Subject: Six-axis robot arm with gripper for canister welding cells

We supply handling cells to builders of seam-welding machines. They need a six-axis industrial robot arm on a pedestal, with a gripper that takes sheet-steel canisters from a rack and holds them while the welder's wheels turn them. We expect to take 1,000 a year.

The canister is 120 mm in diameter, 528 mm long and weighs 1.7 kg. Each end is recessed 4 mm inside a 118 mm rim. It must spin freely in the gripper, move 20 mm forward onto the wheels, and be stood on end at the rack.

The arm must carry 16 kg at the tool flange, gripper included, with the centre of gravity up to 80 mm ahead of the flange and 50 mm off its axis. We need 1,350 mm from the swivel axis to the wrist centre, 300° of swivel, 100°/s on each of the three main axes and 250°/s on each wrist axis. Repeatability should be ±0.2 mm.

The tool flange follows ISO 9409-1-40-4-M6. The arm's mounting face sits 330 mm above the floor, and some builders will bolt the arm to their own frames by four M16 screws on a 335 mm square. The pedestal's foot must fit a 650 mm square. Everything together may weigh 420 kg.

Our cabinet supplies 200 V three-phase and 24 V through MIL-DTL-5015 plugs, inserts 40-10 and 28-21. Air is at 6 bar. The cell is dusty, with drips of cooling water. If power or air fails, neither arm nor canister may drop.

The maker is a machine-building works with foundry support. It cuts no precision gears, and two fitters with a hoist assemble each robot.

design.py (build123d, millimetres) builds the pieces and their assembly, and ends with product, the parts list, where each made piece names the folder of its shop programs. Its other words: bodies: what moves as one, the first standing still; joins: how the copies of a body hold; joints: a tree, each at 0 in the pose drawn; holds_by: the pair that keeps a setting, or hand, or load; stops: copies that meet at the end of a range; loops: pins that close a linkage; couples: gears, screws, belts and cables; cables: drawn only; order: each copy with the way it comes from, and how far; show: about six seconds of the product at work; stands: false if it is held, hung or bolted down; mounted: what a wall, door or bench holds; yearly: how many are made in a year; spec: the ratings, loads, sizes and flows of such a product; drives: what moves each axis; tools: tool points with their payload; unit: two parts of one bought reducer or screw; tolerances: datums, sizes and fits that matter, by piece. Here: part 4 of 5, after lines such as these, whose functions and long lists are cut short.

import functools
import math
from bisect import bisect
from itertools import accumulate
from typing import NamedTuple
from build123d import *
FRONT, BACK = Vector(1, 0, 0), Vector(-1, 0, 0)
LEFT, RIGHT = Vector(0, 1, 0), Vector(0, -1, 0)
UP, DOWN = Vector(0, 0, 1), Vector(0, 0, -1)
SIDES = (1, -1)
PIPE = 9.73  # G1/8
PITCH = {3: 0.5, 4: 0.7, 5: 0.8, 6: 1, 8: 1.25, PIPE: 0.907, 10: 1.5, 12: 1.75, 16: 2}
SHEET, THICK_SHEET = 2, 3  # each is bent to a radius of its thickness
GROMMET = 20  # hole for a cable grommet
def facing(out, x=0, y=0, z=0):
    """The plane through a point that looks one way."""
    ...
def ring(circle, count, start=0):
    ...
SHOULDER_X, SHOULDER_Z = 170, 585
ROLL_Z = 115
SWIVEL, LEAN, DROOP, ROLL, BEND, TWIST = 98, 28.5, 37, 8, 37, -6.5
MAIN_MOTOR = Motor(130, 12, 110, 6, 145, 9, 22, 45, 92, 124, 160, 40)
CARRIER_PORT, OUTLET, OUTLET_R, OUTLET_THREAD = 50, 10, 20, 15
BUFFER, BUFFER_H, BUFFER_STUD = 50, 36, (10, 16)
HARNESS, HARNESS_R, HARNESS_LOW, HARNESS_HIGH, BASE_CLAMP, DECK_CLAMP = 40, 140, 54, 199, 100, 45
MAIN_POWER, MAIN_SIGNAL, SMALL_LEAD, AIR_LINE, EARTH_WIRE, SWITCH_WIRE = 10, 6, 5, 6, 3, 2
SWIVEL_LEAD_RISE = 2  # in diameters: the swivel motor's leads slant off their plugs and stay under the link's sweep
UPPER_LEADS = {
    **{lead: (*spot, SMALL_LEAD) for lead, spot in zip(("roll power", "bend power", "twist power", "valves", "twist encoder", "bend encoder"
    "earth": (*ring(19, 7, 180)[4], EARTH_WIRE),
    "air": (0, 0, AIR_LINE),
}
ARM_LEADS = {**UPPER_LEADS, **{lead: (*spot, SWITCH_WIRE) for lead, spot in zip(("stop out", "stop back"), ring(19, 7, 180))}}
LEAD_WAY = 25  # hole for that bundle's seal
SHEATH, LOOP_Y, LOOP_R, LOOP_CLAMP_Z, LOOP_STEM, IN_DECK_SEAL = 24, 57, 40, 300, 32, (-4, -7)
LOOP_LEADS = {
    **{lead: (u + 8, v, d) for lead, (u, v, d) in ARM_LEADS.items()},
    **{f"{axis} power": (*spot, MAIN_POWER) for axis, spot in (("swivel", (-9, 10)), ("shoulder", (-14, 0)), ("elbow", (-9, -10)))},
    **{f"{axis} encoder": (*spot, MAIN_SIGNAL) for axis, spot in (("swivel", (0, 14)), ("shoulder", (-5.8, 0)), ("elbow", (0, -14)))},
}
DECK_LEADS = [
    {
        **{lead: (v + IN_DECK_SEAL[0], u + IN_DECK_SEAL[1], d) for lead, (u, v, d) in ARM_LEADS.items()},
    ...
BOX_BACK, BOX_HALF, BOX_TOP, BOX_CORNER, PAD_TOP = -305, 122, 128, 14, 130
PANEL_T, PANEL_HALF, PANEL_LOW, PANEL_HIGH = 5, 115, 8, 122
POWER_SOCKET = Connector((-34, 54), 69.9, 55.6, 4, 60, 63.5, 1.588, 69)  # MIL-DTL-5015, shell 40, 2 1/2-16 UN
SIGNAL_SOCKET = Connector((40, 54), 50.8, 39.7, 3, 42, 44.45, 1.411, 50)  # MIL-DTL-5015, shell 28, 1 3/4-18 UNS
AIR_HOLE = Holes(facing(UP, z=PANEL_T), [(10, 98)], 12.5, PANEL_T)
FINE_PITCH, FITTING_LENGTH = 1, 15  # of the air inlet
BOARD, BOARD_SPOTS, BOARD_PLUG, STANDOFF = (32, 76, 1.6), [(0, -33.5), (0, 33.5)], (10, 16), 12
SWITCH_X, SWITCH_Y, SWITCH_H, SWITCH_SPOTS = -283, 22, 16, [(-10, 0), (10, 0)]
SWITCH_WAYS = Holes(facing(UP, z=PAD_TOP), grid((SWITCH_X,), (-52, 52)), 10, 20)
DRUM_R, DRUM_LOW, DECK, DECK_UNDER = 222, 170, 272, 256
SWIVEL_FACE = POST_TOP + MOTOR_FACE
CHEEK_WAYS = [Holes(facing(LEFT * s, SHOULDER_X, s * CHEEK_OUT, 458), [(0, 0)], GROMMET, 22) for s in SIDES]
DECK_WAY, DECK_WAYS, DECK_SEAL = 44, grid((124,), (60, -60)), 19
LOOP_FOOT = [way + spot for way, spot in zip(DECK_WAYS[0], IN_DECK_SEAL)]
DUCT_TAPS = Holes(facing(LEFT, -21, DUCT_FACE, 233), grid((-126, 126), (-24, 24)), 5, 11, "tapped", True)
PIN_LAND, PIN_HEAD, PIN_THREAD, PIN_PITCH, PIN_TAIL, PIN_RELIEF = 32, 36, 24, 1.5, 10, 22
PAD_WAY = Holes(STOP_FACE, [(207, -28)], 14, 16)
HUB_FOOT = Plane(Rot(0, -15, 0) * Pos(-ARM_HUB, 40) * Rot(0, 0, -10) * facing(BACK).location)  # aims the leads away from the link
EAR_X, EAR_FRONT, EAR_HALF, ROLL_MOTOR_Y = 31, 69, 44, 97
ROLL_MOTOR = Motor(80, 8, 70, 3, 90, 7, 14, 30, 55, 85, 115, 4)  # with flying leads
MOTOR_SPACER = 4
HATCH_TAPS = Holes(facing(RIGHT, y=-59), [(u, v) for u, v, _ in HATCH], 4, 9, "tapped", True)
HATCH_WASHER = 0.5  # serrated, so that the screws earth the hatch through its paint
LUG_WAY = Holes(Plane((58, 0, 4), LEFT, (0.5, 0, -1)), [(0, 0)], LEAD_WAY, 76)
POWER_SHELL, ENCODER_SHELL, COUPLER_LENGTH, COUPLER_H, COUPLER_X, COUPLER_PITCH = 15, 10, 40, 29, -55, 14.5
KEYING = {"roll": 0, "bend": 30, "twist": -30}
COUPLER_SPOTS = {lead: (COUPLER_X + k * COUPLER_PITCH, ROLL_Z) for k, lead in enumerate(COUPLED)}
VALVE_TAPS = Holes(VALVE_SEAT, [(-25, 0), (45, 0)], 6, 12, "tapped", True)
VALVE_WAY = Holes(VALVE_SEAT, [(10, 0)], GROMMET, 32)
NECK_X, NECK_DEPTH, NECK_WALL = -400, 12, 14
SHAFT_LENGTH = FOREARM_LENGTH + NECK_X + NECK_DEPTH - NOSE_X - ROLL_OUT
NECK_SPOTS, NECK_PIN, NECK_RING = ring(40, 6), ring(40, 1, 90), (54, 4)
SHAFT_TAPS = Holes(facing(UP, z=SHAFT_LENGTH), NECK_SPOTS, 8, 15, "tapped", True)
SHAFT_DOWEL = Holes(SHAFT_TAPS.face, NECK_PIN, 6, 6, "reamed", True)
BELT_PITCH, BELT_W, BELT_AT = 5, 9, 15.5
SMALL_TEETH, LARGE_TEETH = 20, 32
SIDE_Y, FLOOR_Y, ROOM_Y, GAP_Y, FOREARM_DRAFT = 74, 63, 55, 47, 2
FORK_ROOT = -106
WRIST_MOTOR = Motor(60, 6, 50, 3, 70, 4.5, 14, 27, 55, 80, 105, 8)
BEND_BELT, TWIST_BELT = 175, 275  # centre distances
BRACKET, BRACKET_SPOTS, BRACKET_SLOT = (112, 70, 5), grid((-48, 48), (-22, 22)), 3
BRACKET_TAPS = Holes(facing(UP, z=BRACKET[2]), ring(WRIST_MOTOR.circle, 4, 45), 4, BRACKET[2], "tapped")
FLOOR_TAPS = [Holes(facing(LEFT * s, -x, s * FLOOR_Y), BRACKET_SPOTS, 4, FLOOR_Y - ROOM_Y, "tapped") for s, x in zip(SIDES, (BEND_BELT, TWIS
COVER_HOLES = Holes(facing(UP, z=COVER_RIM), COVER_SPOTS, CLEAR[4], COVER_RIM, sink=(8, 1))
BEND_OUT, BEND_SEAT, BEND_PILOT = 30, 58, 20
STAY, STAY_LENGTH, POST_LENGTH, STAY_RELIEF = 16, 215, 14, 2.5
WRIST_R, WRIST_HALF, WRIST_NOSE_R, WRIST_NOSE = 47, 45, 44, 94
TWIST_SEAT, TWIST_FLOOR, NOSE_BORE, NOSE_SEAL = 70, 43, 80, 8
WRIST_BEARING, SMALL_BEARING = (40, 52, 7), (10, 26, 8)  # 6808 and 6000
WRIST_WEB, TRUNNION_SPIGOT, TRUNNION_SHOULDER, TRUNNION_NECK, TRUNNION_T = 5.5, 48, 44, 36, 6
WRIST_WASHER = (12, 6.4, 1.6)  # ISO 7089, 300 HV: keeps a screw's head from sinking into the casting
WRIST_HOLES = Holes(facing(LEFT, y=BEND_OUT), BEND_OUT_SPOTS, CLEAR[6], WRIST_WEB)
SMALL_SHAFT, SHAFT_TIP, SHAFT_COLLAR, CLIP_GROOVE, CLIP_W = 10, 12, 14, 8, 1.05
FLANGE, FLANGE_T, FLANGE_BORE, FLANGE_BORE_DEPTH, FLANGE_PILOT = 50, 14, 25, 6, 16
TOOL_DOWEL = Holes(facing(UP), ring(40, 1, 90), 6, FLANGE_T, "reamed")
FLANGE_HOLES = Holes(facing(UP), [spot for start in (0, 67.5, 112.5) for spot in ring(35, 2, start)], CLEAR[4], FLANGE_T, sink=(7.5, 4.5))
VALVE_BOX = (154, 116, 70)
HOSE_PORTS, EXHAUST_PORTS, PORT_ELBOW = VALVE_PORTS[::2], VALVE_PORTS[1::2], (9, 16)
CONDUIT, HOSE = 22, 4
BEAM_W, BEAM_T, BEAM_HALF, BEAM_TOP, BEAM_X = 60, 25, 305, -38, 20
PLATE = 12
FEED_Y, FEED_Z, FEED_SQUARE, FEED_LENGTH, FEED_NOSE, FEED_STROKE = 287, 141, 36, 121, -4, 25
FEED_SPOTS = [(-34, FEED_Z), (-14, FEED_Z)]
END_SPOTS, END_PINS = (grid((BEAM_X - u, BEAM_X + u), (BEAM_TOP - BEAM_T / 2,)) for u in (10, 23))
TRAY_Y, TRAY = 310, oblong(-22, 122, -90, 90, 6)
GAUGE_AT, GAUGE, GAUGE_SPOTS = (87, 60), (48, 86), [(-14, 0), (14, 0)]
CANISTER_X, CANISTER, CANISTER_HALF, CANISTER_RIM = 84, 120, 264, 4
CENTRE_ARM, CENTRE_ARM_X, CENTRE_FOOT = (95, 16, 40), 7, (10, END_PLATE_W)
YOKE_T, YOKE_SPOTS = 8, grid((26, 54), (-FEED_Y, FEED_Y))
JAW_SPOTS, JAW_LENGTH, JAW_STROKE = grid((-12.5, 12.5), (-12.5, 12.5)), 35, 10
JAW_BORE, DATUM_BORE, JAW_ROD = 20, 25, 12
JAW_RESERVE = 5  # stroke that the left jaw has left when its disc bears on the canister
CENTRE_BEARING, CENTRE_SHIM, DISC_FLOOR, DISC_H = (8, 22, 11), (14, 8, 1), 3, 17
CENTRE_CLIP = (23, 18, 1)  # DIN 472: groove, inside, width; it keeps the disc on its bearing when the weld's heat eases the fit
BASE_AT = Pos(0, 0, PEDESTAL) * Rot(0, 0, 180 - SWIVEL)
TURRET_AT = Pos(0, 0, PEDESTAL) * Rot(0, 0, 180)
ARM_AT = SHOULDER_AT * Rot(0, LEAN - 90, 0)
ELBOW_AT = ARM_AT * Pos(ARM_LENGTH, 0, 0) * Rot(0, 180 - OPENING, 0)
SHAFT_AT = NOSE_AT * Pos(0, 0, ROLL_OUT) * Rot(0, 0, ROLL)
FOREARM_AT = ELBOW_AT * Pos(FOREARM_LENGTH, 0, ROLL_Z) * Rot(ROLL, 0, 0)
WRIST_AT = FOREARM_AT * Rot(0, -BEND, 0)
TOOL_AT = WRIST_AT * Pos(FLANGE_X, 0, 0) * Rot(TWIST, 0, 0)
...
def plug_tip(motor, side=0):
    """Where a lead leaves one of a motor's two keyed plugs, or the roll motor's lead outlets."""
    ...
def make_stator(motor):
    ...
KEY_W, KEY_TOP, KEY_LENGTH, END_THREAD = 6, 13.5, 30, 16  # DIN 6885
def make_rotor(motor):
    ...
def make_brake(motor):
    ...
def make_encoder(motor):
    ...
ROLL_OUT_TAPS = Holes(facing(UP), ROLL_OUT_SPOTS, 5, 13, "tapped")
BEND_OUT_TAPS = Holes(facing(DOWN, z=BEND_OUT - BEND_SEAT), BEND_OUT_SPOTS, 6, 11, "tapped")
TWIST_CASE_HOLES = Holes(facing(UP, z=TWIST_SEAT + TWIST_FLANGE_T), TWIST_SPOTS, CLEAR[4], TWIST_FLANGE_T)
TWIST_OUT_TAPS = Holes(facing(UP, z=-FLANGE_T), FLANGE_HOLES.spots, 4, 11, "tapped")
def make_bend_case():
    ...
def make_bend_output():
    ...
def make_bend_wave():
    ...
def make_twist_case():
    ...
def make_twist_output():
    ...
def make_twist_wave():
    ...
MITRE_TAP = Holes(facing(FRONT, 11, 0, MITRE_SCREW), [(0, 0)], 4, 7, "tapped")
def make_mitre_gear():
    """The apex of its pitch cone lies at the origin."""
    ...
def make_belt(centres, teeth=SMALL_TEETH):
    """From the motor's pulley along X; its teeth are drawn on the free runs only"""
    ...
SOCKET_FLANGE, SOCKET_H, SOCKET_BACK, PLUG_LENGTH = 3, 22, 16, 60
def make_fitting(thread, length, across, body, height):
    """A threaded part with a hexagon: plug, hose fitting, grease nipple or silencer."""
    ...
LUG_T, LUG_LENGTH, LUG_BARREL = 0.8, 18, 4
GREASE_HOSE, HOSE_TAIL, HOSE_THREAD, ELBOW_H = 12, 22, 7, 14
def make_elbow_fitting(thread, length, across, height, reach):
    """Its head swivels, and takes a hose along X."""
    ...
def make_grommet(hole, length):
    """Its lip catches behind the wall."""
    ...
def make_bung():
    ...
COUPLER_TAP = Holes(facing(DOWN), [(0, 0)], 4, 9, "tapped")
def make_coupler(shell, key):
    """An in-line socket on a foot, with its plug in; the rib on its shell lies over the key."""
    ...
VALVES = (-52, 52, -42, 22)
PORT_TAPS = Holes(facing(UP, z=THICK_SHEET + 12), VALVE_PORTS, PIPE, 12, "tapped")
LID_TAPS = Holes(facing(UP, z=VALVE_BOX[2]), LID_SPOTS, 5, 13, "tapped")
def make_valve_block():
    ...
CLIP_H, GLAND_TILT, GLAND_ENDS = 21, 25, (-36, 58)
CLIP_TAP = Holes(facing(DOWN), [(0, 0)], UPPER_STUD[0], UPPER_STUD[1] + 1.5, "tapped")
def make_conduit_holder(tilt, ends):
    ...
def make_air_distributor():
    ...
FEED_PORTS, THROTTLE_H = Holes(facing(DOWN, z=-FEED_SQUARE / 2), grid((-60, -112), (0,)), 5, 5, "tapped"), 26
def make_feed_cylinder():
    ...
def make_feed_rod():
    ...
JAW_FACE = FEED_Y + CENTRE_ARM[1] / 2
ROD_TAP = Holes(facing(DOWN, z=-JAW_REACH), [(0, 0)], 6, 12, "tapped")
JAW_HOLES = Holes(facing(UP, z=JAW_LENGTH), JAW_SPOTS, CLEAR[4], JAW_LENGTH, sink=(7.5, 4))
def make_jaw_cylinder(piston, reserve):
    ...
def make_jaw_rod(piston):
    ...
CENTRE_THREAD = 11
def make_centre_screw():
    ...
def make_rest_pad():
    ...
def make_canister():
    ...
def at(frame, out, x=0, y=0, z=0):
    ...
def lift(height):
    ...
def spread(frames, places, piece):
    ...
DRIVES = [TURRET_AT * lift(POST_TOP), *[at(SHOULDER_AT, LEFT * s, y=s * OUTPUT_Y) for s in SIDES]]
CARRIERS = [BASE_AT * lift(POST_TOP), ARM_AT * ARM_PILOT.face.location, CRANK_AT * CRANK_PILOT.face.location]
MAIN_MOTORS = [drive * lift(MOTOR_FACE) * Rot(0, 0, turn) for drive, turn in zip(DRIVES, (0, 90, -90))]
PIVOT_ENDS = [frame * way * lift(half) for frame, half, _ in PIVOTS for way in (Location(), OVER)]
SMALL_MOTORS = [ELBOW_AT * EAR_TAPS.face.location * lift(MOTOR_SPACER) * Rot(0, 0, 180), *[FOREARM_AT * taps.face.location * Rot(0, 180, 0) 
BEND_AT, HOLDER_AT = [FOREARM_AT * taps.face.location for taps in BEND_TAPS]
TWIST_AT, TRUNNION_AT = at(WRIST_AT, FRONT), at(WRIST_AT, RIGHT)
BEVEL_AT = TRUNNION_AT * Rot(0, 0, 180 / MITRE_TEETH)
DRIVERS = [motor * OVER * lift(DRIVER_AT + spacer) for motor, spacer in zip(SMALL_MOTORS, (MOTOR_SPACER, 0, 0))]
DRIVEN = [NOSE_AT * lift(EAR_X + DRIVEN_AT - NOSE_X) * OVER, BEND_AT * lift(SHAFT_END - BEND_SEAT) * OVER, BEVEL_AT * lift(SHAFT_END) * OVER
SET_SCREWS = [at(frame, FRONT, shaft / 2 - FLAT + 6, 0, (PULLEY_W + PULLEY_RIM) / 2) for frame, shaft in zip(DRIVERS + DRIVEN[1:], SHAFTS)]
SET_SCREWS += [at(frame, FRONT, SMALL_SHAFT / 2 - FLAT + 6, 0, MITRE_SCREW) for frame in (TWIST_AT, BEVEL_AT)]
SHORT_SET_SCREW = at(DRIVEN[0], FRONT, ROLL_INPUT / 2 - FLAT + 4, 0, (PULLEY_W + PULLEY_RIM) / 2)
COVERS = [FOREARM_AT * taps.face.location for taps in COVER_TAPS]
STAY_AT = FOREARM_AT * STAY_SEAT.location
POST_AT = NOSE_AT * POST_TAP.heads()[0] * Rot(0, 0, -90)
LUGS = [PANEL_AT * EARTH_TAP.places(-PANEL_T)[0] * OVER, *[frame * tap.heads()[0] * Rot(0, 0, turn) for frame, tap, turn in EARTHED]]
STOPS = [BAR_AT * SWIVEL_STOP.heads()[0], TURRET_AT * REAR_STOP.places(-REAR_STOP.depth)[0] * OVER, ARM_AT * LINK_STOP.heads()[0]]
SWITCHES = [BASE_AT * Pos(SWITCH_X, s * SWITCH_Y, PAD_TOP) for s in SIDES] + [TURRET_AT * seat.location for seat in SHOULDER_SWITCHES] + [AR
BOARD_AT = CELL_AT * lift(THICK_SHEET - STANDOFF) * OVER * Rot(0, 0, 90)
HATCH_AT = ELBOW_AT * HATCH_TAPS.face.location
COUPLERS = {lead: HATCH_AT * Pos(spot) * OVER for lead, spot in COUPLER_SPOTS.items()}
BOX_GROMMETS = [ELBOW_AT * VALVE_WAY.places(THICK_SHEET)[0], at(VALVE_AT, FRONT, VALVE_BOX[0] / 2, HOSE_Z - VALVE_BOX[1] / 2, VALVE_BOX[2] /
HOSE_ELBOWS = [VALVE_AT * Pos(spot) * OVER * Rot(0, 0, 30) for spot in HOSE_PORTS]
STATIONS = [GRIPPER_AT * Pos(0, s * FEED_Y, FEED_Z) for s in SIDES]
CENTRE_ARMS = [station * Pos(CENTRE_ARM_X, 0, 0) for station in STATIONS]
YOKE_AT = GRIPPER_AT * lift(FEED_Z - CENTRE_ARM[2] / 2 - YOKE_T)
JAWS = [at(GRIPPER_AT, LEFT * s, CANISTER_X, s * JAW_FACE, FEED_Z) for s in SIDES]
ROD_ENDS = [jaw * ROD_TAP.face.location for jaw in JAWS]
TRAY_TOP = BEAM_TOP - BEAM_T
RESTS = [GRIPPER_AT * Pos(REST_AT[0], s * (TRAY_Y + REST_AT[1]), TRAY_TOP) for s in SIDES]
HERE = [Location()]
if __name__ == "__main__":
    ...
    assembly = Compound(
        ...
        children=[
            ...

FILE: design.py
            COUPLERS["roll power"] * make_coupler(POWER_SHELL, KEYING["roll"]),  # Roll coupler-1
            COUPLERS["roll encoder"] * make_coupler(ENCODER_SHELL, KEYING["roll"]),  # Roll encoder coupler-1
            COUPLERS["bend power"] * make_coupler(POWER_SHELL, KEYING["bend"]),  # Bend coupler-1
            COUPLERS["bend encoder"] * make_coupler(ENCODER_SHELL, KEYING["bend"]),  # Bend encoder coupler-1
            COUPLERS["twist power"] * make_coupler(POWER_SHELL, KEYING["twist"]),  # Twist coupler-1
            COUPLERS["twist encoder"] * make_coupler(ENCODER_SHELL, KEYING["twist"]),  # Twist encoder coupler-1
            *spread([HATCH_AT], [Pos(u, v, THICK_SHEET) for u, v in COUPLER_SPOTS.values()], make_screw(4, 10)),  # Coupler screw
            *spread([ELBOW_AT], HATCH_TAPS.places(THICK_SHEET), make_ring(8, 4.3, HATCH_WASHER)),  # Hatch washer
            *spread([ELBOW_AT], HATCH_TAPS.places(THICK_SHEET + HATCH_WASHER), make_screw(4, 10)),  # Hatch screw
            *spread(SMALL_MOTORS[1:], HERE, make_stator(WRIST_MOTOR)),  # Wrist stator
            *spread(SMALL_MOTORS[1:], HERE, make_rotor(WRIST_MOTOR)),  # Wrist rotor
            *spread(SMALL_MOTORS[1:], HERE, make_brake(WRIST_MOTOR)),  # Wrist brake
            *spread(SMALL_MOTORS[1:], HERE, make_encoder(WRIST_MOTOR)),  # Wrist encoder
            *spread(SMALL_MOTORS[1:], [Pos(u, v, WRIST_MOTOR.flange) for u, v in BRACKET_TAPS.spots], make_screw(4, 10)),  # Wrist motor screw
            *spread([FOREARM_AT * taps.face.location for taps in FLOOR_TAPS], HERE, make_motor_bracket()),  # Motor bracket
            *spread([FOREARM_AT], FLOOR_TAPS[0].places(BRACKET[2]) + FLOOR_TAPS[1].places(BRACKET[2]), make_screw(4, 12)),  # Bracket screw
            *spread(DRIVERS, HERE, make_motor_pulley()),  # Motor pulley
            DRIVEN[0] * make_roll_pulley(),  # Roll pulley-1
            *spread(DRIVEN[1:], HERE, make_wrist_pulley()),  # Wrist pulley
            *spread(SET_SCREWS, HERE, make_set_screw(4, 6)),  # Set screw
            SHORT_SET_SCREW * make_set_screw(4, 4),  # Short set screw-1
            SMALL_MOTORS[0] * lift(-MOTOR_SPACER - BELT_AT) * make_belt(ROLL_MOTOR_Y, LARGE_TEETH),  # Roll belt-1
            SMALL_MOTORS[1] * lift(-BELT_AT) * Rot(0, 0, 180) * make_belt(BEND_BELT),  # Bend belt-1
            SMALL_MOTORS[2] * lift(-BELT_AT) * Rot(0, 0, 180) * make_belt(TWIST_BELT),  # Twist belt-1
            FOREARM_AT * make_forearm(),  # Forearm-1
            SHAFT_AT * lift(SHAFT_LENGTH + NECK_WALL) * make_neck_ring(),  # Neck ring-1
            *spread([SHAFT_AT], SHAFT_TAPS.places(NECK_WALL + NECK_RING[1]), make_screw(8, 30)),  # Neck screw
            *spread([SHAFT_AT], SHAFT_DOWEL.places(-SHAFT_DOWEL.depth), make_dowel(6, 16)),  # Neck dowel
            at(FOREARM_AT, BACK, FORK_ROOT) * make_bung(),  # Bulkhead bung-1
            *spread(COVERS, HERE, make_forearm_cover()),  # Forearm cover
            *spread(COVERS, COVER_HOLES.heads(), make_screw(4, 12)),  # Cover screw
            BEND_AT * make_bend_case(),  # Bend case-1
            at(WRIST_AT, LEFT, y=BEND_SEAT) * make_bend_output(),  # Bend flexspline-1
            BEND_AT * make_bend_wave(),  # Bend wave generator-1
            *spread([BEND_AT, HOLDER_AT], FORK_HOLES.heads(), make_screw(5, 20)),  # Fork screw
            WRIST_AT * make_wrist_body(),  # Wrist body-1
            *spread([WRIST_AT], [place * OVER for place in WRIST_HOLES.places(-WRIST_WEB)], make_ring(*WRIST_WASHER)),  # Wrist washer
            *spread([WRIST_AT], [place * OVER for place in WRIST_HOLES.places(-WRIST_WEB - WRIST_WASHER[2])], make_screw(6, 16)),  # Wrist screw
            TRUNNION_AT * make_trunnion(),  # Trunnion-1
            *spread([TRUNNION_AT], TRUNNION_HOLES.heads(), make_screw(4, 12)),  # Trunnion screw
            HOLDER_AT * make_bearing_holder(),  # Bearing holder-1
            TRUNNION_AT * lift(GAP_Y) * make_inner_ring(WRIST_BEARING),  # Wrist inner ring-1
            TRUNNION_AT * lift(GAP_Y) * make_outer_ring(WRIST_BEARING),  # Wrist outer ring-1
            BEVEL_AT * make_bevel_shaft(),  # Bevel shaft-1
            *spread([BEVEL_AT], [lift(COLLAR_END), lift(CLIP_AT - SMALL_BEARING[2])], make_inner_ring(SMALL_BEARING)),  # Bevel inner ring
            *spread([BEVEL_AT], [lift(COLLAR_END), lift(CLIP_AT - SMALL_BEARING[2])], make_outer_ring(SMALL_BEARING)),  # Bevel outer ring
            BEVEL_AT * lift(COLLAR_END + SMALL_BEARING[2]) * make_bearing_spacer(),  # Bearing spacer-1
            BEVEL_AT * lift(CLIP_AT) * make_e_clip(),  # Shaft clip-1
            BEVEL_AT * lift(sum(BEVEL_GROOVE[1:]) / 2) * make_circlip(*BEVEL_CLIP),  # Bevel circlip-1
            *spread([BEVEL_AT], [lift(middle) for middle in BEVEL_KEYS], make_shaft_key()),  # Shaft key
            BEVEL_AT * lift(TRUNNION_END - BEVEL_SEAL) * make_lip_seal(SMALL_SHAFT, BUSH_BORE, BEVEL_SEAL),  # Bevel seal-1
            *spread([TWIST_AT, BEVEL_AT], HERE, make_mitre_gear()),  # Mitre gear
            TWIST_AT * make_twist_case(),  # Twist case-1
            FLANGE_AT * make_twist_output(),  # Twist flexspline-1
            TWIST_AT * make_twist_wave(),  # Twist wave generator-1
            *spread([TWIST_AT], TWIST_CASE_HOLES.heads(), make_screw(4, 20)),  # Twist case screw
            TWIST_AT * lift(WRIST_NOSE - NOSE_SEAL) * make_lip_seal(FLANGE, NOSE_BORE, NOSE_SEAL),  # Flange seal-1
            FLANGE_AT * make_tool_flange(),  # Tool flange-1
            *spread([FLANGE_AT], FLANGE_HOLES.heads(), make_screw(4, 20)),  # Flange screw
            *spread([FLANGE_AT], TOOL_DOWEL.places(-FLANGE_T - 6) + TOOL_DOWEL.places(-6), make_dowel(6, 12)),  # Flange dowel
            VALVE_AT * make_valve_box(),  # Valve box-1
            *spread([ELBOW_AT], VALVE_TAPS.places(THICK_SHEET), make_screw(6, 12)),  # Box screw
            *spread(BOX_GROMMETS, HERE, make_grommet(GROMMET, THICK_SHEET)),  # Box grommet
            VALVE_AT * make_valve_block(),  # Valve block-1
            *spread([VALVE_AT], [Pos(u, v) * OVER for u, v in EXHAUST_PORTS], make_fitting(PIPE, 11, 17, 15, 7)),  # Silencer
            *spread(HOSE_ELBOWS, HERE, make_elbow_fitting(PIPE, 11, 13, *PORT_ELBOW)),  # Hose elbow
            VALVE_AT * make_valve_lid(),  # Valve lid-1
            *spread([VALVE_AT], LID_TAPS.places(SHEET), make_screw(5, 12)),  # Lid screw
            POST_AT * make_conduit_post(),  # Conduit post-1
            POST_AT * lift(POST_LENGTH) * make_conduit_holder(GLAND_TILT, GLAND_ENDS),  # Conduit gland-1
            STAY_AT * make_conduit_stay(),  # Conduit stay-1
            STAY_AT * lift(STAY_LENGTH) * make_conduit_holder(0, (-14, 14)),  # Conduit clip-1
            TOOL_AT * make_gripper_mount(),  # Gripper mount-1
            *spread([TOOL_AT], MOUNT_HOLES.heads(), make_screw(6, 25)),  # Tool screw
            *spread([TOOL_AT], MOUNT_FOOT.heads(), make_screw(6, 30)),  # Beam screw
            GRIPPER_AT * make_gripper_beam(),  # Gripper beam-1
            *spread([GRIPPER_AT], [place for holes in (BEAM_DOWELS, *END_DOWELS) for place in holes.places(-holes.depth)], make_dowel(6, 20)),  # Beam dowel
            GRIPPER_AT * DISTRIBUTOR_TAPS.face.location * make_air_distributor(),  # Air distributor-1
            *spread([GRIPPER_AT], DISTRIBUTOR_TAPS.places(DISTRIBUTOR[2]), make_screw(5, 35)),  # Distributor screw
            *spread([at(GRIPPER_AT, RIGHT, y=y) for y in (BEAM_HALF + PLATE, -BEAM_HALF)], HERE, make_upright()),  # Upright
            *spread([at(GRIPPER_AT, LEFT * s, u, s * (BEAM_HALF + PLATE), v) for s in SIDES for u, v in END_SPOTS], HERE, make_screw(8, 25)),  # Upright screw
            *spread([at(GRIPPER_AT, UP * s, 0, s * TRAY_Y, TRAY_TOP - PLATE / 2) for s in SIDES], HERE, make_tray()),  # Tray
            *spread([at(GRIPPER_AT, DOWN, u, s * (TRAY_Y + v), TRAY_TOP - PLATE) for s in SIDES for u, v in TRAY_HOLES], HERE, make_screw(6, 25)),  # Tray screw
            *spread(RESTS, HERE, make_rest_block()),  # Rest block
            *spread(RESTS, PAD_TAP.heads(), make_rest_pad()),  # Rest pad
            *spread([at(GRIPPER_AT, RIGHT, GAUGE_AT[0], s * (TRAY_Y + GAUGE_AT[1]) + PLATE / 2, TRAY_TOP) for s in SIDES], HERE, make_docking_post()),  # Docking post
            *spread(STATIONS, HERE, make_feed_cylinder()),  # Feed cylinder
            *spread(STATIONS, [facing(FRONT).location], make_feed_rod()),  # Feed rod
            *spread(STATIONS, FEED_PORTS.heads(), make_fitting(5, 4, 9, 10, THROTTLE_H)),  # Throttle
            *spread([at(GRIPPER_AT, LEFT * s, u, s * (BEAM_HALF + PLATE), v) for s in SIDES for u, v in FEED_SPOTS], HERE, make_screw(8, 20)),  # Feed screw
            *spread(CENTRE_ARMS, HERE, make_centre_arm()),  # Centre arm
            *spread(CENTRE_ARMS, [place * OVER for place in FOOT_HOLES.places(-CENTRE_FOOT[0])], make_screw(5, 20)),  # Foot screw
            *spread(CENTRE_ARMS, FOOT_DOWELS.places(-8), make_dowel(4, 16)),  # Foot dowel
            YOKE_AT * make_feed_yoke(),  # Feed yoke-1
            *spread([YOKE_AT], [Pos(u, v) * OVER for u, v in YOKE_SPOTS], make_screw(8, 25)),  # Yoke screw
            JAWS[0] * make_jaw_cylinder(JAW_BORE, JAW_RESERVE),  # Jaw cylinder-1
            JAWS[1] * make_jaw_cylinder(DATUM_BORE, 0),  # Datum cylinder-1
            JAWS[0] * make_jaw_rod(JAW_BORE),  # Jaw rod-1
            JAWS[1] * make_jaw_rod(DATUM_BORE),  # Datum rod-1
            *spread(JAWS, JAW_HOLES.heads(), make_screw(4, 40)),  # Jaw screw
            *spread(JAWS, [lift(CANISTER_HALF - JAW_FACE)], make_centre_disc()),  # Centre disc
            *spread(ROD_ENDS, HERE, make_ring(*CENTRE_SHIM)),  # Centre shim
            *spread(ROD_ENDS, [lift(CENTRE_SHIM[2])], make_centre_ring(CENTRE_BEARING[0], 0)),  # Centre inner ring
            *spread(ROD_ENDS, [lift(CENTRE_SHIM[2])], make_centre_ring(CENTRE_BEARING[1], 0.03)),  # Centre outer ring
            *spread(ROD_ENDS, [lift(CENTRE_SHIM[2] - CENTRE_CLIP[2] / 2)], make_circlip(*CENTRE_CLIP)),  # Centre circlip
            *spread(ROD_ENDS, HERE, make_centre_screw()),  # Centre screw
            at(GRIPPER_AT, LEFT, CANISTER_X, 0, FEED_Z) * make_canister(),  # Canister-1
        ]
    )


# ---- Words for the product's list
def point(frame, x=0, y=0, z=0):
    return list((frame * Pos(x, y, z)).position)


def way(frame, out=UP):
    return list((frame * Pos(out)).position - frame.position)


def some(piece, count, lot=1):
    """The copies of a piece in its first, second or third lot of so many."""
    return [f"{piece}-{(lot - 1) * count + k + 1}" for k in range(count)]


def each(number, *pieces):
    return [f"{piece}-{number}" for piece in pieces]


def made(material, finish, *pieces):
    return {piece: {"folder": piece.lower().replace(" ", "_"), "material": material, "finish": finish} for piece in pieces}


def bought(name, grams, finish="steel", material="steel", **more):
    return {"bought": name, "grams": grams, "finish": finish, "material": material, **more}


def thread(male, d, low, high, pitch=None):
    return {"male": male, "d": d, "pitch": pitch or PITCH[d], "from": [0, 0, low], "to": [0, 0, high]}


def tapped(*patterns):
    return [{"male": False, "d": holes.d, "pitch": PITCH[holes.d], "from": point(place), "to": point(place, z=-holes.depth)} for holes in patterns for place in holes.places()]


def placed(zone, *patterns):
    """Reamed holes whose axes lie within a zone of that diameter."""
    return [{"at": point(place), "size": "H7", "position": zone} for holes in patterns for place in holes.places(-holes.depth / 2)]


def servo(kind, name, grams, **rotor):
    """The four parts of a bought servo motor."""
    parts = {f"{kind} {part}": bought(name, mass, "#17171b paint") for part, mass in zip(("stator", "brake", "encoder"), grams[1:])}
    return {**parts, f"{kind} rotor": bought(name, grams[0], **rotor)}


def case_of(kind, number):
    return each(number, f"{kind} stator", f"{kind} brake", f"{kind} encoder")


def hinge(name, on, moves, frame, out=UP, low=None, high=None, drawn=0):
    joint = {"name": name, "type": "hinge", "on": on, "moves": moves, "at": point(frame), "axis": way(frame, out)}
    return joint if low is None else {**joint, "range": [low - drawn, high - drawn]}


def put(copies, frame=None, out=UP, travel=100):
    step = {"put": [copies] if isinstance(copies, str) else copies}
    return step if frame is None else {**step, "from": way(frame, out), "travel": travel}


def group(name, *order):
    return {"group": name, "steps": list(order)}


def wound(belt):
    """A belt is slipped over the pulleys' open sides and tensioned as its motor is screwed down"""
    return {"put": [belt], "in_place": "wound"}


def main_motor_steps(n):
    """The seal goes on before the shaft's key, which is drawn with the rotor"""
    frame = MAIN_MOTORS[n - 1]
    return [
        group(f"main motor {n}", put(case_of("Main", n) + [f"Main rotor-{n}"]), put(f"Input seal-{n}", frame, DOWN), put(f"Input gear-{n}", frame, DOWN), put(f"Gear screw-{n}", frame, DOWN)),
        put(f"Motor O-ring-{n}", frame, UP, 200),
        put(f"@main motor {n}", frame, UP, 700),
        put(some("Main motor screw", 4, n), frame, UP, 200),
    ]


def reducer_steps(n):
    """The pins are pressed in on the bench, their lands along the circle, with an anvil under the carrier's back."""
    return [put(each(n, "Reducer carrier", "Reducer case")), put(some("Carrier dowel", 2, n), CARRIERS[n - 1], DOWN)]


def shoulder_steps(n):
    frame = DRIVES[n - 1]
    return [
        put(f"Pilot O-ring-{n}", frame),
        group(f"reducer {n}", *reducer_steps(n)),
        put(f"@reducer {n}", frame),
        put(some("Head seal", 8, n), frame),
        put(some("Carrier screw", 8, n), frame),
        put(f"O-ring-{n}", frame),
        put(f"Motor plate-{n}", frame),
        put(some("Cheek screw", 12, n - 1) + [f"Vent plug-{n}", f"Grease nipple-{n}", f"Cheek grommet-{n - 1}"], frame),
        *main_motor_steps(n),
    ]


def eye_steps(n, clips):
    order = [put(f"Circlip-{clip}", PIVOT_ENDS[2 * n - 2 + k]) for k, clip in enumerate(clips)]
    first, second = ([put(each(k, "Pivot cup", "Pivot cone"), PIVOT_ENDS[k - 1]), put(f"Pivot seal-{k}", PIVOT_ENDS[k - 1])] for k in (2 * n - 1, 2 * n))
    return [*order, *first, put(SLEEVES[n - 1], PIVOT_ENDS[2 * n - 1]), *second, put(f"Pivot spacer-{n}", PIVOT_ENDS[2 * n - 1])]


def stop_steps(n):
    return [put(copy, STOPS[n - 1], UP, 60) for copy in (STOP_PINS[n - 1], f"Buffer-{n}")]


def switch_steps(*numbers):
    return [put(copies, SWITCHES[n - 1], UP, 40) for n in numbers for copies in (f"Overrun switch-{n}", some("Switch screw", 2, n))]


def earth_steps(n):
    return [put(copy, LUGS[n - 1], UP, 20) for copy in earth_parts(n)]


def fixed_on_shaft(copy, frame, out, screw):
    return [put(copy, frame, out), put(f"Set screw-{screw}", SET_SCREWS[screw - 1], UP, 30)]


def wrist_motor_steps(n, belt):
    frame = SMALL_MOTORS[n]
    return [
        group(f"wrist motor {n}", put(case_of("Wrist", n) + [f"Wrist rotor-{n}"]), put(f"Motor bracket-{n}", frame, DOWN), put(some("Wrist motor screw", 4, n), frame, UP, 120), *fixed_on_shaft(f"Motor pulley-{n + 1}", frame, DOWN, n + 1)),
        put(f"@wrist motor {n}", frame, DOWN, 150),
        wound(belt),
        put(some("Bracket screw", 4, n), frame, DOWN),
    ]


def cable(d, finish, *legs, bend=0):
    """A cable along legs (body, frame, corners), each corner rounded to 3.5 diameters, to bend, or to its own fourth number."""
    corners = [(body, Vector(point(frame, *corner[:3]))) for body, frame, points in legs for corner in points]
    radii = [max([bend or 3.5 * d, *corner[3:]]) for _, _, points in legs for corner in points]
    ways = [(b[1] - a[1]).normalized() for a, b in zip(corners, corners[1:])]
    through = [(*corners[0], ways[0])]
    for (body, corner), radius, before, after in zip(corners[1:], radii[1:], ways, ways[1:]):
        cut = radius * math.tan(math.radians(before.get_angle(after)) / 2)
        through += [(body, corner - before * cut, before), (body, corner + after * cut, after)] if cut > 2 else [(body, corner, (before + after).normalized())]
    through.append((*corners[-1], ways[-1]))
    return {"d": d, "finish": finish, "through": [[body, list(spot), list(heading)] for body, spot, heading in through]}


def around(radius, height, *angles):
    return [(radius * math.cos(math.radians(a)), radius * math.sin(math.radians(a)), height) for a in angles]


def abreast(corners, across, u, v):
    """The way of a lead that lies u across and v up in a bundle, which follows the corners without twisting."""
    spots = [Vector(corner[:3]) for corner in corners]
    ways = [(b - a).normalized() for a, b in zip(spots, spots[1:])]
    aside, route = across * u + ways[0].cross(across) * v, []
    for spot, corner, before, after in zip(spots, corners, ways[:1] + ways, ways + ways[-1:]):
        inward = after - before * after.dot(before)
        nearer = aside.dot(inward) / max(inward.length, 1e-6)
        mitre = aside - before * (aside.dot(before + after) / before.dot(before + after))
        aside = mitre - after * mitre.dot(after)
        route.append((*(spot + mitre), *[radius - nearer for radius in corner[3:]]))
    return route


def from_panel(lead):
    """From a lead's contacts or fitting, straight into the base's tunnel."""
    u, v, _ = LOOP_LEADS[lead]
    fitting = {"air": AIR_HOLE}.get(lead)
    across, up = (POWER_SOCKET if "power" in lead else SIGNAL_SOCKET).at
    x, across, z = (BOX_BACK - PANEL_T + FITTING_LENGTH, *fitting.spots[0]) if fitting else (INSIDE_PANEL, across - u, up + v)
    return ("base", BASE_AT, [(x, -across, z), (-268, -across, z)])


def round_the_swivel(lead):
    """Round the reducer in a U-loop that rolls between two clamps, through a service loop behind the duct cover, and up to a seal of the deck."""
    u, v, d = LOOP_LEADS[lead]
    corner = HARNESS_R / math.cos(math.radians(15))
    low = [(*spot, 100) for spot in around(corner, HARNESS_LOW, *range(BASE_CLAMP + 45, 20, -30))]
    high = [(*spot, 100) for spot in around(corner, HARNESS_HIGH, *[SWIVEL + DECK_CLAMP + turn for turn in range(-105, 0, 30)])]
    z, right = DUCT_TAPS.face.origin.Z, lead in DECK_LEADS[1]
    service = [*around(corner, HARNESS_HIGH, DECK_CLAMP + 15), (0, 124, z), (-70, 124, z), (-70, 198, z), (40, 198, z), *around(185, z, 47, 24, 0)[: 3 if right else 1]]
    route = abreast([(-205, 20, HARNESS_LOW), (-165, 20, HARNESS_LOW), *low, *around(corner, HARNESS_LOW, -8), *around(corner, HARNESS_HIGH, -8), *high, *[point(Rot(0, 0, SWIVEL), *spot) for spot in service]], LEFT, u, v)
    fixed = len(low) + 3
    return [("base", BASE_AT, route[:fixed]), ("turret", BASE_AT, route[fixed:]), ("turret", TURRET_AT, [deck_slot(lead, DECK_UNDER - 4.2 * d)])]


def deck_slot(lead, z):
    n = lead in DECK_LEADS[1]
    return (DECK_WAYS[n][0] + DECK_LEADS[n][lead][0], DECK_WAYS[n][1] + DECK_LEADS[n][lead][1], z)


def through_deck(lead, finish, *legs):
    """One unbroken lead from the connector plate through the swivel and the deck."""
    return cable(LOOP_LEADS[lead][2], finish, from_panel(lead), *round_the_swivel(lead), *legs)


def to_plug(body, frame, motor, side, lead):
    x, y, z = plug_tip(motor, side)
    return (body, frame, [(x + lead, y, z), (x, y, z)])


def shoulder_loop(u=0, v=0):
    """From the clamp on the deck to the seal in the lower arm's hub, long enough for both ends of the shoulder's range."""
    mouth = TURRET_AT.inverse() * ARM_AT * HUB_FOOT.location
    turns = [(*LOOP_FOOT, 362), (-28, LOOP_Y, 316), (-28, LOOP_Y, 410), point(mouth, z=58)]
    return abreast([(*LOOP_FOOT, LOOP_CLAMP_Z - 8), *[(*turn, LOOP_R) for turn in turns], point(mouth, z=3)], LEFT, u, -v)


def into_the_arm(lead):
    u, v, _ = ARM_LEADS[lead]
    return [("turret", TURRET_AT, shoulder_loop(u, v)[1:4]), ("lower arm", TURRET_AT, shoulder_loop(u, v)[4:5]), ("lower arm", ARM_AT * HUB_FOOT.location, [(u, v, depth) for depth in (4, -16, -42)])]


def through_elbow(lead):
    u, v, _ = UPPER_LEADS[lead]
    return [("lower arm", ARM_AT, [(280, 10 + u, -v - 28), (554, u, -v - 18)]), ("upper arm", ELBOW_AT * LUG_WAY.face.location, [(u, v, 18), (u, v, -85)])]


def up_the_arm(lead, finish, *legs):
    """The leads run up the hollow lower arm, with a wave of slack for the elbow, to the seal in the elbow's lug. Their sleeve is left out inside the arm"""
    u, v, _ = UPPER_LEADS[lead]
    wave = ("lower arm", ARM_AT, [(-5, 18 + u, 50 - v), (65, 18 + u, -60 - v), (135, 16 + u, 15 - v)])
    return through_deck(lead, finish, *into_the_arm(lead), wave, *through_elbow(lead), *legs)

def motor_leads(side, kind, finish):
    """The power leads or the encoder leads of all six motors."""
    way_z, (tip, y, z) = CHEEK_WAYS[0].face.origin.Z, plug_tip(MAIN_MOTOR, side)
    lead, top = f"swivel {kind}", SWIVEL_FACE + z + 14
    rise = SWIVEL_LEAD_RISE * LOOP_LEADS[lead][2]
    leads = [through_deck(lead, finish, ("turret", TURRET_AT, [deck_slot(lead, top + rise), (tip - 11, y - rise, top + rise), (tip - 11, y, top)]))]
    for k, (axis, s) in enumerate(zip(("shoulder", "elbow"), SIDES), 1):
        lead, x = f"{axis} {kind}", SHOULDER_X + 1 + 4 * side
        in_cheek = [deck_slot(lead, 295), (x - 36, s * 98, 340), (x, s * 98, way_z), (x, s * 200, way_z)]  # clear of the crank's sweep
        leads.append(through_deck(lead, finish, ("turret", TURRET_AT, in_cheek), to_plug("turret", MAIN_MOTORS[k], MAIN_MOTOR, side, SHOULDER_Z - way_z - tip)))
    y, half, onward = HATCH_TAPS.face.origin.Y + COUPLER_H, COUPLER_LENGTH / 2, {}
    for axis in KEYING:  # a bight on each side of the coupler lets the hatch come out
        x, z = COUPLER_SPOTS[f"{axis} {kind}"]
        leads.append(up_the_arm(f"{axis} {kind}", finish, ("upper arm", ELBOW_AT, [(x, 28, z + 2 * half), (x, y, z + 2 * half), (x, y, z + half)])))
        onward[axis] = ("upper arm", ELBOW_AT, [(x, y, z - half), (x, y, z - 2 * half), (x - 35, 24, 66) if axis == "roll" else (x / 2 - 14, 24, z - 2 * half)])
    leads.append(cable(SMALL_LEAD, finish, onward["roll"], to_plug("upper arm", SMALL_MOTORS[0], ROLL_MOTOR, side, 32)))
    for k, axis, over in ((1, "bend", [(-325, 3 * side - 13, 38.5), (-BEND_BELT - 58, 3 * side - 19, 38.5)]), (2, "twist", [])):
        y, z = 7 * k - 10.5, 3.5 * side
        along = [("upper arm", ELBOW_AT, [(-72 - z, y, 72 - z), (-72 - z, y, ROLL_Z + z), (150, y, ROLL_Z + z)]), ("forearm", FOREARM_AT, [(-360, y, z), *over])]
        leads.append(cable(SMALL_LEAD, finish, onward[axis], *along, to_plug("forearm", SMALL_MOTORS[k], WRIST_MOTOR, side, 20)))
    return leads


def earth_wires():
    """From the power socket to the connector plate, then from lug to lug up to the forearm. One bight lets the plate come off; another, in the lower arm, pays out over the elbow."""
    lugs = list(zip(("base", "base", "turret", "lower arm", "upper arm", "forearm", "upper arm"), LUGS))
    ends = [(LUG_LENGTH, 0, LUG_T + LUG_BARREL), (LUG_LENGTH + 14, 0, LUG_T + LUG_BARREL)]
    pad_way = ("lower arm", ARM_AT * PAD_WAY.places()[0], [(0, 0, -45)])
    ways = [
        [("base", BASE_AT, [(-262, 3, 96), (-255, 85, 70), (-200, 85, 26), (-200, -24, 26)])],
        [("base", BASE_AT, [(-215, -10, 34)]), *round_the_swivel("earth")[:2]],
        [("turret", TURRET_AT, [(135, 32, 226), deck_slot("earth", 226)]), *into_the_arm("earth"), PAST_THE_PIN, pad_way],
        [pad_way, ("lower arm", ARM_AT, [(175, 32, -68), (175, 38, 12)]), *through_elbow("earth"), ("upper arm", ELBOW_AT, [(-6, 18, 88)])],
        [("upper arm", ELBOW_AT, [(-58, 20, 84), (-58, 0, ROLL_Z), (150, 0, ROLL_Z)]), ("forearm", FOREARM_AT, [(-354, 0, 0)])],
    ]
    first = cable(EARTH_WIRE, GREEN_YELLOW, ("base", BASE_AT, [(INSIDE_PANEL, 34, 76), (-272, 34, 76), (-272, 3, 100)]), (*lugs[0], ends[::-1]))
    return [first, *[cable(EARTH_WIRE, GREEN_YELLOW, (*start, ends), *legs, (*end, ends[::-1])) for start, legs, end in zip(lugs[:4] + lugs[6:], ways, lugs[1:])]]


def battery_wire(s, finish):
    """From the board's plug to the signal socket, by a bight that lets the hatch come 120 out with the encoders still fed."""
    u, v = BOARD_PLUG[0] + s, BOARD_PLUG[1]
    bight = [(-172, -84, 78 + s), (-172, -48, 78 + s), (-262, -48, 70 + s), (INSIDE_PANEL, -48, 70 + s)]
    return cable(1.6, finish, ("base", BOARD_AT, [(u, v, BOARD[2]), (u, v, 30)]), ("base", BASE_AT, bight))


def stop_wires():
    """From the signal socket through the six overrun switches in series, and back."""
    bodies = ("base", "base", "turret", "turret", "lower arm", "lower arm")
    into, out_of = ([(body, frame, [(0, 4 * s, SWITCH_H + 12), (0, 4 * s, SWITCH_H)][::s]) for body, frame in zip(bodies, SWITCHES)] for s in SIDES)
    over = PAD_TOP + SWITCH_H + 24
    down, up = ([(x, y, 80), (x, y, over)] for x, y in SWITCH_WAYS.spots)
    pad_ways = [("lower arm", ARM_AT * PAD_WAY.places()[0], [(2, -4 * s, -45), (2, -4 * s, 36)]) for s in SIDES]
    ways = [
        [("base", BASE_AT, [(INSIDE_PANEL, -52, 60), (SWITCH_X, -52, 60), down[1]]), into[1]],
        [out_of[1], into[0]],
        [out_of[0], ("base", BASE_AT, up[::-1]), *round_the_swivel("stop out"), ("turret", TURRET_AT, [deck_slot("stop out", 286), (112, -30, 305)]), into[2]],
        [out_of[2], ("turret", TURRET_AT, [(104, -30, 312), (96, 84, 312), (19, 84, 430), (19, 104, 470)]), into[3]],
        [out_of[3], ("turret", TURRET_AT, [(14, 112, 470), (14, 84, 426), (98, 84, 298), (98, 36, 283), (*shoulder_loop(*ARM_LEADS["stop out"][:2])[0][:2], 283)]), *into_the_arm("stop out"), PAST_THE_PIN, pad_ways[0], into[4]],
        [out_of[4], into[5]],
    ]
    body, frame, corners = out_of[5]
    return [*[cable(SWITCH_WIRE, "grey plastic", *legs) for legs in ways], through_deck("stop back", "grey plastic", *into_the_arm("stop back"), PAST_THE_PIN, pad_ways[1], (body, frame, corners[::-1]))]


def valve_hoses():
    """To the conduit's gland: one hose of each valve through the box's grommet, the other from its elbow on the box's face."""
    (height, reach), slots = PORT_ELBOW, ring(10, 6, 60)
    starts = [[("upper arm", VALVE_AT, [(VALVES[1], v - 13, 35 - y), (106 + 2.5 * v, v - 13, 35 - y)])] for y, v in slots[:3]]
    starts += [[("upper arm", elbow, [(reach, 0, height), (48 - 10 * k, 0, height)]), ("upper arm", VALVE_AT, [(105 + 3 * k, 5 * k - 54, -height)])] for k, elbow in enumerate(HOSE_ELBOWS)]
    return [cable(HOSE, "#d8d8dc plastic", *legs, ("upper arm", GLAND_AT, [(-72, 2 * y, 1.5 * v + 2), (GLAND_ENDS[0], y, v)])) for legs, (y, v) in zip(starts, slots)]


def hose(s, port):
    """From the distributor to a station: ports 0 and 1 are on the feed cylinder, 2 and 3 on the jaw cylinder. The right jaw's two leave the conduit at its sleeve."""
    x, y, z = -30, DISTRIBUTOR_Y - 15 + 10 * port, DISTRIBUTOR_Z + s * DISTRIBUTOR[1] / 2
    u, v, under = -15 - 4.5 * (port % 2), -54 - 4.5 * (port // 2), FEED_Z - FEED_SQUARE / 2
    start = [(x, y, z), (x, y, 0)] if s > 0 else [(x, y, z), (u - 15, y, v - 23), (u - 15, 200, v - 23), (u, 100, v), (u, 60, v), (u, -230, v)]
    if port < 2:
        along = (-60, -112)[port]
        return cable(HOSE, "white plastic", ("tool", GRIPPER_AT, start + [(along, s * FEED_Y, 70), (along, s * FEED_Y, under - THROTTLE_H)]))
    if s < 0:
        start = [(x + 4.5 * (port - 2), y, z) for x, y, z in ((-87, 100, 190), (-83, 70, 115), (-60, 20, 60), (-45, -120, 22), (-55, -230, 10))]
    outside, across = ((324, JAW_FACE + 6), (329, JAW_FACE + JAW_LENGTH - 4))[port - 2]
    return cable(HOSE, "white plastic", ("tool", GRIPPER_AT, start + [(-70, s * (outside - 25), 30), (-70, s * outside, 100)]), ("feed", GRIPPER_AT, [(30, s * outside, 100), (CANISTER_X, s * across, 85), (CANISTER_X, s * across, under)]))


def to_valves(y):
    return ("upper arm", ELBOW_AT * VALVE_WAY.places()[0], [(35, 3.5 * y, -100), (0, 2.5 * y, -75), (0, y, -45), (0, y, VALVE_BOX[1] / 2 + VALVES[2])])


GLAND_AT = POST_AT * lift(POST_LENGTH + CLIP_H + 5) * Rot(0, -GLAND_TILT, 0)
CLIP_ON_STAY = STAY_AT * lift(STAY_LENGTH + CLIP_H + 5)
INSIDE_PANEL = BOX_BACK - PANEL_T + SOCKET_BACK
PAST_THE_PIN = ("lower arm", ARM_AT, [(140, 20, -45)])
STOP_PINS = ["Swivel pin-1", *some("Stop pin", 2)]
HANDS = [(1, "left"), (2, "right")]
JAW_UNITS = [each(1, f"{kind} cylinder", f"{kind} rod") for kind in ("Jaw", "Datum")]
COUPLER_COPIES = [f"{axis.title()} {kind}-1" for axis in KEYING for kind in ("coupler", "encoder coupler")]
RED, GREEN, PALE = "#cc1408 paint", "#93ad8c paint", "#e6ded6 paint"
GREEN_YELLOW = "#9acd32 plastic"
SLEEVES = ["Elbow sleeve-1", *some("Eye sleeve", 2)]
# It is 1290 long from the gland's mouth. Its slack stands in a bow to the far side, and is drawn through the clip as the wrist turns
CONDUIT_RUN = cable(
    CONDUIT,
    "#c4c6ca plastic",
    ("upper arm", GLAND_AT, [(GLAND_ENDS[0], 0, 0), (115, 0, 0), (170, -215, 20)]),
    ("forearm", CLIP_ON_STAY, [(-185, -175, -12), (-105, 0, 0), (60, 0, 0)]),
    ("tool", GRIPPER_AT, [(-85, 100, 205), (-62, 100, DISTRIBUTOR_Z), (-23, 230, DISTRIBUTOR_Z), (-23, DISTRIBUTOR_Y - DISTRIBUTOR[0] / 2, DISTRIBUTOR_Z)]),
    bend=70,
)
MAIN_REDUCER = "compact cycloidal reducer size 80, 190 across, 129:1, 784 N m rated and 1960 N m to start and stop, with angular-contact bearings, lip seal and input gear"
ROLL_REDUCER = "strain wave reducer size 25, 50:1, 51 N m, hollow shaft, with crossed-roller bearing, sealed and greased for life"
BEND_REDUCER = "strain wave reducer size 20, 93 across and 45.5 long, 80:1, 44 N m, input shaft, with crossed-roller bearing, sealed and greased for life"
TWIST_REDUCER = "strain wave reducer size 17, 79 across and 45 long, 50:1, 21 N m, input shaft, with crossed-roller bearing, sealed and greased for life"
FEED_CYLINDER = "air cylinder 25 x 25, double acting, 6 bar, with an end plate, its rod guided against turning by a ball spline"
# Without air the springs still hold the jaws shut, and the datum jaw on its stop with 50 N, against the 17 N of the canister on end
JAW_CYLINDER = "short-stroke air cylinder 20 x 15, double acting, 6 bar, with a spring inside that drives the rod out with 70 N"
DATUM_CYLINDER = "short-stroke air cylinder 25 x 10, double acting, 6 bar, with a spring inside that drives the rod out with 120 N"
LIVE_CENTRE = "sealed double-row angular-contact ball bearing 30/8, 8 x 22 x 11"
# Class 12.9. Screws, set screws and studs go in with thread locker, or with thread sealant where the hole opens into a grease room or through a wall.
# The connector plate and the covers on castings are bedded on sealing compound; the reducers' faces are bolted clean and dry.
SCREWS = {
    "M3x8": ["Board", "Socket"],
    "M4x8": ["Power socket"],
    "M4x10": ["Cap", "Wrist motor", "Hatch", "Coupler", "Battery"],
    "M4x12": ["Bracket", "Cover", "Trunnion"],
    "M4x20": ["Roll case", "Twist case", "Flange"],
    "M4x25": ["Switch"],
    "M4x40": ["Jaw"],
    "M5x10": ["Hood"],
    "M5x12": ["Panel", "Duct", "Lid"],
    "M5x20": ["Roll motor", "Roll shaft", "Fork", "Foot"],
    "M5x35": ["Distributor"],
    "M6x10": ["Guard", "Earth bond"],
    "M6x12": ["Box"],
    "M6x16": ["Earth", "Wrist"],
    "M6x25": ["Tool", "Tray"],
    "M6x30": ["Gear", "Beam"],
    "M8x20": ["Feed"],
    "M8x25": ["Main motor", "Upright", "Yoke"],
    "M8x30": ["Neck"],
    "M8x50": ["Cheek"],
    "M8x55": ["Hub"],
    "M8x80": ["Housing"],
    "M12x30": ["Bar"],
    "M12x70": ["Carrier"],
    "M16x40": ["Base"],
}
PAINTED_OVER = ("Cheek", "Cap", "Duct", "Panel", "Hood", "Guard", "Housing", "Hatch", "Coupler", "Bar")
PLATED = ("Base", "Battery", "Socket", "Power socket", "Earth", "Earth bond", "Cover", "Lid", "Box", "Tray", "Feed", "Upright", "Beam", "Foot", "Yoke")
INSERTS = (("Power", POWER_SOCKET, "40-10, 500 V, 4 poles of 80 A, 9 of 46 A and 16 of 13 A", 2), ("Signal", SIGNAL_SOCKET, "28-21, 500 V, 37 poles of 13 A", 1))
PIECES = {
    **made("mild steel S235", GREEN, "Foot plate", "Column half", "Top plate"),
    **made("cast iron", RED, "Base", "Motor plate"),
    **made("ductile iron", RED, "Turret", "Crank", "Link"),
    # The foundry solution-treats and ages them to T6 before they are machined
    **made("aluminium A356", RED, "Lower arm", "Elbow housing", "Roll housing", "Forearm", "Forearm cover", "Wrist body"),
    **made("steel DC01", RED, "Switch hood", "Duct cover", "Belt hatch", "Battery hatch"),
    **made("mild steel S235", RED, "Connector plate", "Motor guard", "Motor spacer"),
    **made("aluminium 5052-H32", PALE, "Valve box", "Valve lid"),
    **made("alloy steel 42CrMo4", "blackened steel", "Elbow shaft", "Pivot spacer"),
    **made("alloy steel 42CrMo4", "steel", "Elbow sleeve", "Eye sleeve"),
    **made("alloy steel 42CrMo4", RED, "Link pin", "Crank pin"),
    **made("steel C45", "blackened steel", "Roll shaft", "Bevel shaft", "Tool flange", "Stop pin", "Swivel pin", "Roll pulley", "Neck ring"),
    **made("steel C45", RED, "Stop bar"),
    **made("mild steel S235", "zinc steel", "Motor bracket"),
    **made("brass C360", "brass", "Conduit stay", "Conduit post"),
    **made("acetal (POM)", "white plastic", "Cable sleeve"),
    **made("aluminium 6061-T6", RED, "Elbow cap"),
    **made("aluminium 6061-T6", "aluminium", "Motor pulley", "Wrist pulley", "Trunnion", "Bearing holder", "Bearing spacer"),
    **made("aluminium 6061-T6", "aluminium", "Gripper mount", "Gripper beam", "Upright", "Tray", "Rest block", "Docking post", "Centre arm", "Feed yoke"),
    **made("aluminium 6061-T6", "#26262b paint", "Centre disc"),
    **made("FR4", "green", "Battery board"),
    **{f"{use} screw": {"bought": f"ISO4762 {size}", "finish": RED if use in PAINTED_OVER else "zinc steel" if use in PLATED else "blackened steel"} for size, uses in SCREWS.items() for use in uses},
    "Set screw": {"bought": "ISO4026 M4x6"},
    "Short set screw": {"bought": "ISO4026 M4x4"},
    "Vent plug": {"bought": "ISO4026 M6x8"},
    "Deck plug": {"bought": "ISO4026 M8x10", "finish": RED},
    "Drain plug": {"bought": "ISO4026 M10x10"},
    "Base dowel": {"bought": "ISO2338 10x32"},
    "Flange dowel": {"bought": "ISO2338 6x12"},
    "Carrier dowel": bought("diamond locating pin 10 x 24, hardened and ground: shank 10 m6 x 12, head 9.96 with two lands of 2.5", 12),
    "Neck dowel": {"bought": "ISO2338 6x16"},
    "Beam dowel": {"bought": "ISO2338 6x20"},
    "Foot dowel": {"bought": "ISO2338 4x16"},
    "Shaft key": bought("parallel key DIN 6885 A 3 x 3 x 10", 0.7),
    "Earth nut": {"bought": "ISO4032 M6"},
    "Inlet nut": {"bought": "ISO4035 M12x1"},
    "Motor washer": {"bought": "ISO7089 M5"},
    "Wrist washer": {"bought": "ISO7089 M6"},
    "Housing washer": {"bought": "ISO7089 M8", "finish": RED},
    "Head seal": bought("bonded seal for M12, 12.7 x 19 x 1.5, self-centring, with a hardened ring", 1.5),
    "Centre shim": bought("shim ring DIN 988 8 x 14 x 1", 0.8),
    "Centre screw": bought("shoulder screw ISO 7379, shoulder 8 x 12, thread M6", 12, "blackened steel", threads=[thread(True, ROD_TAP.d, 0, -CENTRE_THREAD)]),
    "Centre inner ring": bought(LIVE_CENTRE, 8),
    "Centre outer ring": bought(LIVE_CENTRE, 12),
    "Earth lock washer": bought("serrated lock washer DIN 6798 6.4", 0.4, "zinc steel", "spring steel"),
    "Hatch washer": bought("serrated lock washer DIN 6798 4.3", 0.2, "zinc steel", "spring steel"),
    "Earth lug": bought("crimp ring lug M6 for two earth wires", 2, "tin", "copper"),
    "Box grommet": bought("rubber cable grommet for a 20 hole in sheet", 2, "black rubber", "rubber NBR"),
    "Cheek grommet": bought("rubber cable grommet for a 20 hole", 3, "black rubber", "rubber NBR"),
    "Flank grommet": bought("short rubber cable grommet for a 20 hole", 2, "black rubber", "rubber NBR"),
    **{
        f"{place} seal": bought(f"slit multi-hole cable seal for a {hole} hole, {len(leads)} ways", grams, "black rubber", "rubber NBR")
        for place, hole, leads, grams in (("Left deck", DECK_WAY, DECK_LEADS[0], 28), ("Right deck", DECK_WAY, DECK_LEADS[1], 30), ("Arm", LEAD_WAY, ARM_LEADS, 4), ("Lug", LEAD_WAY, UPPER_LEADS, 14))
    },
    "Standoff": {"bought": "STANDOFF M3x12"},
    "Shaft clip": {"bought": "DIN6799 8"},
    "O-ring": {"bought": "ORING 155x3"},
    "Motor O-ring": {"bought": "ORING 110x2"},
    "Pilot O-ring": {"bought": "ORING 60x2"},
    "Bevel inner ring": {"bought": "BEARING 6000"},
    "Bevel outer ring": {"bought": "BEARING 6000"},
    "Anchor": bought("floor anchor M16 with nut and washer", 160, "zinc steel"),
    "Locknut": bought("slotted self-locking shaft nut M24x1.5", 32, RED, threads=[thread(False, PIN_THREAD, 0, LOCKNUT_H, PIN_PITCH)]),
    "Circlip": bought("circlip DIN 472 47x2", 8, "blackened steel", "spring steel", flexible=True),
    "Bevel circlip": bought("circlip DIN 472 26x1.2", 1.6, "blackened steel", "spring steel", flexible=True),
    "Centre circlip": bought("circlip DIN 472 22x1", 1.1, "blackened steel", "spring steel", flexible=True),
    "Pivot cone": bought("tapered roller bearing 32005 X, 25 x 47 x 15", 70),
    "Pivot cup": bought("tapered roller bearing 32005 X, 25 x 47 x 15", 45),
    "Support inner ring": bought("sealed ball bearing 6911, 55 x 80 x 13", 70),
    "Support outer ring": bought("sealed ball bearing 6911, 55 x 80 x 13", 115),
    "Wrist inner ring": bought("sealed ball bearing 6808, 40 x 52 x 7", 13),
    "Wrist outer ring": bought("sealed ball bearing 6808, 40 x 52 x 7", 20),
    "Pivot seal": bought("lip seal 32 x 47 x 6", 9, "black rubber", "rubber NBR"),
    "Input seal": bought("lip seal 22 x 35 x 7", 7, "black rubber", "rubber NBR"),
    "Neck seal": bought("lip seal 55 x 80 x 8", 30, "black rubber", "rubber NBR"),
    "Flange seal": bought("lip seal 50 x 80 x 8", 32, "black rubber", "rubber NBR"),
    "Ear cap": bought("bore sealing cap 47 x 10", 18, "#cc1408 plastic", "rubber NBR"),
    "Cheek cap": bought("bore sealing cap 30 x 4", 4, "#cc1408 plastic", "rubber NBR"),
    "Bevel seal": bought("lip seal 10 x 22 x 4", 2, "black rubber", "rubber NBR"),
    "Bulkhead bung": bought("ribbed rubber bung for a 56 hole", 22, "black rubber", "rubber NBR"),
    "Grease nipple": bought("grease nipple DIN 71412 M6", 4, "zinc steel", threads=[thread(True, 6, 0, -6)]),
    "Drain fitting": bought("straight fitting M10 for a 12 grease hose", 18, "brass", "brass", threads=[thread(True, OUTLET, 0, -HOSE_THREAD)]),
    "Drain elbow": bought("swivel elbow fitting M10 for a 12 grease hose", 30, "brass", "brass", threads=[thread(True, OUTLET, 0, -HOSE_THREAD)]),
    "Loop clamp": bought("rubber-lined cable clamp 24 on a stem M8", 45, "zinc steel", threads=[thread(True, 8, 0, -12)]),
    "Buffer": bought("polyurethane spring sleeve 40 x 33, 90 Shore A, stretched on a 20 pin", 38, "#cc1408 plastic", "TPU"),
    "Front buffer": bought("polyurethane buffer 50 x 36, 90 Shore A, on a stud M10", 110, "#cc1408 plastic", "TPU", threads=[thread(True, BUFFER_STUD[0], 0, -BUFFER_STUD[1])]),
    **servo("Main", "AC servo motor 1.3 kW 200 V, 8.3 N m, oil-seal version, with 24 V brake and absolute encoder", (2200, 5000, 1700, 500), threads=[thread(False, 6, -MAIN_MOTOR.reach, END_THREAD - MAIN_MOTOR.reach)]),
    **servo("Roll", "AC servo motor 400 W 200 V, 1.27 N m, with 24 V brake and absolute encoder", (500, 1400, 550, 150)),
    **servo("Wrist", "AC servo motor 200 W 200 V, 0.64 N m, with 24 V brake and absolute encoder", (300, 700, 450, 100)),
    "Reducer case": bought(MAIN_REDUCER, 3700),
    "Reducer carrier": bought(MAIN_REDUCER, 5500),
    "Input gear": bought(MAIN_REDUCER, 230),
    "Roll case": bought(ROLL_REDUCER, 1000),
    "Roll flexspline": bought(ROLL_REDUCER, 650, threads=tapped(ROLL_OUT_TAPS)),
    "Roll wave generator": bought(ROLL_REDUCER, 450),
    "Bend case": bought(BEND_REDUCER, 480),
    "Bend flexspline": bought(BEND_REDUCER, 320, threads=tapped(BEND_OUT_TAPS)),
    "Bend wave generator": bought(BEND_REDUCER, 170),
    "Twist case": bought(TWIST_REDUCER, 340),
    "Twist flexspline": bought(TWIST_REDUCER, 240, threads=tapped(TWIST_OUT_TAPS)),
    "Twist wave generator": bought(TWIST_REDUCER, 110),
    "Mitre gear": bought("hardened mitre gear, module 1.5, 20 teeth, bore 10 with keyway", 45, threads=tapped(MITRE_TAP)),
    "Roll belt": bought("toothed belt HTD 325-5M-9", 12, "black rubber", "rubber CR"),
    "Bend belt": bought("toothed belt HTD 450-5M-9", 16, "black rubber", "rubber CR"),
    "Twist belt": bought("toothed belt HTD 650-5M-9", 23, "black rubber", "rubber CR"),
    **{f"{use} socket": bought(f"circular flange socket {insert}", 90 * bulk, "aluminium", "aluminium", threads=[thread(True, shell.thread, 8, SOCKET_H, shell.pitch)]) for use, shell, insert, bulk in INSERTS},
    **{f"{use} plug": bought(f"circular cable plug with strain relief {insert}", 200 * bulk, "aluminium", "aluminium", threads=[thread(False, shell.thread, 9, SOCKET_H, shell.pitch)]) for use, shell, insert, bulk in INSERTS},
    **{f"{place} clamp": bought(f"rubber-lined cable clamp 40 on a {stem} stem M8", 60, "zinc steel", threads=[thread(True, 8, 0, -12)]) for place, stem in (("Base", "short"), ("Deck", "long"))},
    "Air inlet": bought("bulkhead hose fitting M12x1", 35, "brass", "brass", threads=[thread(True, 12, 0, -10, FINE_PITCH)]),
    "Overrun switch": bought("roller-lever limit switch 24 V 3 A, two positive-opening contacts", 45, "black plastic", "PA6"),
    **{
        f"{axis.title()} {kind}": bought(f"in-line connector on a foot M4, {insert}, key code {code}", grams, "black plastic", "PA6", threads=tapped(COUPLER_TAP))
        for axis, code in zip(KEYING, "ABC")
        for kind, insert, grams in (("coupler", "shell 15, 5 poles and a leading earth, 250 V 10 A", 25), ("encoder coupler", "shell 10, 8 poles, screened, 30 V 1 A", 12))
    },
    "Valve block": bought("manifold with inlet check valve, pressure switch and three bistable 5/2 solenoid valves 24 V 2 W", 750, "aluminium", "aluminium", threads=tapped(PORT_TAPS, LID_TAPS)),
    "Silencer": bought("exhaust silencer G1/8", 14, "zinc steel", threads=[thread(True, PIPE, 0, -11)]),
    "Hose elbow": bought("push-in swivel elbow G1/8 for a 4 mm hose", 12, "zinc steel", "brass", threads=[thread(True, PIPE, 0, -11)]),
    "Air distributor": bought("push-in distributor for 4 mm hoses, four in and six out, with a gland for conduit 22", 90, "aluminium", "aluminium"),
    "Conduit gland": bought("conduit end sleeve 22 on a foot M8", 45, "dark grey plastic", "PA6", threads=tapped(CLIP_TAP)),
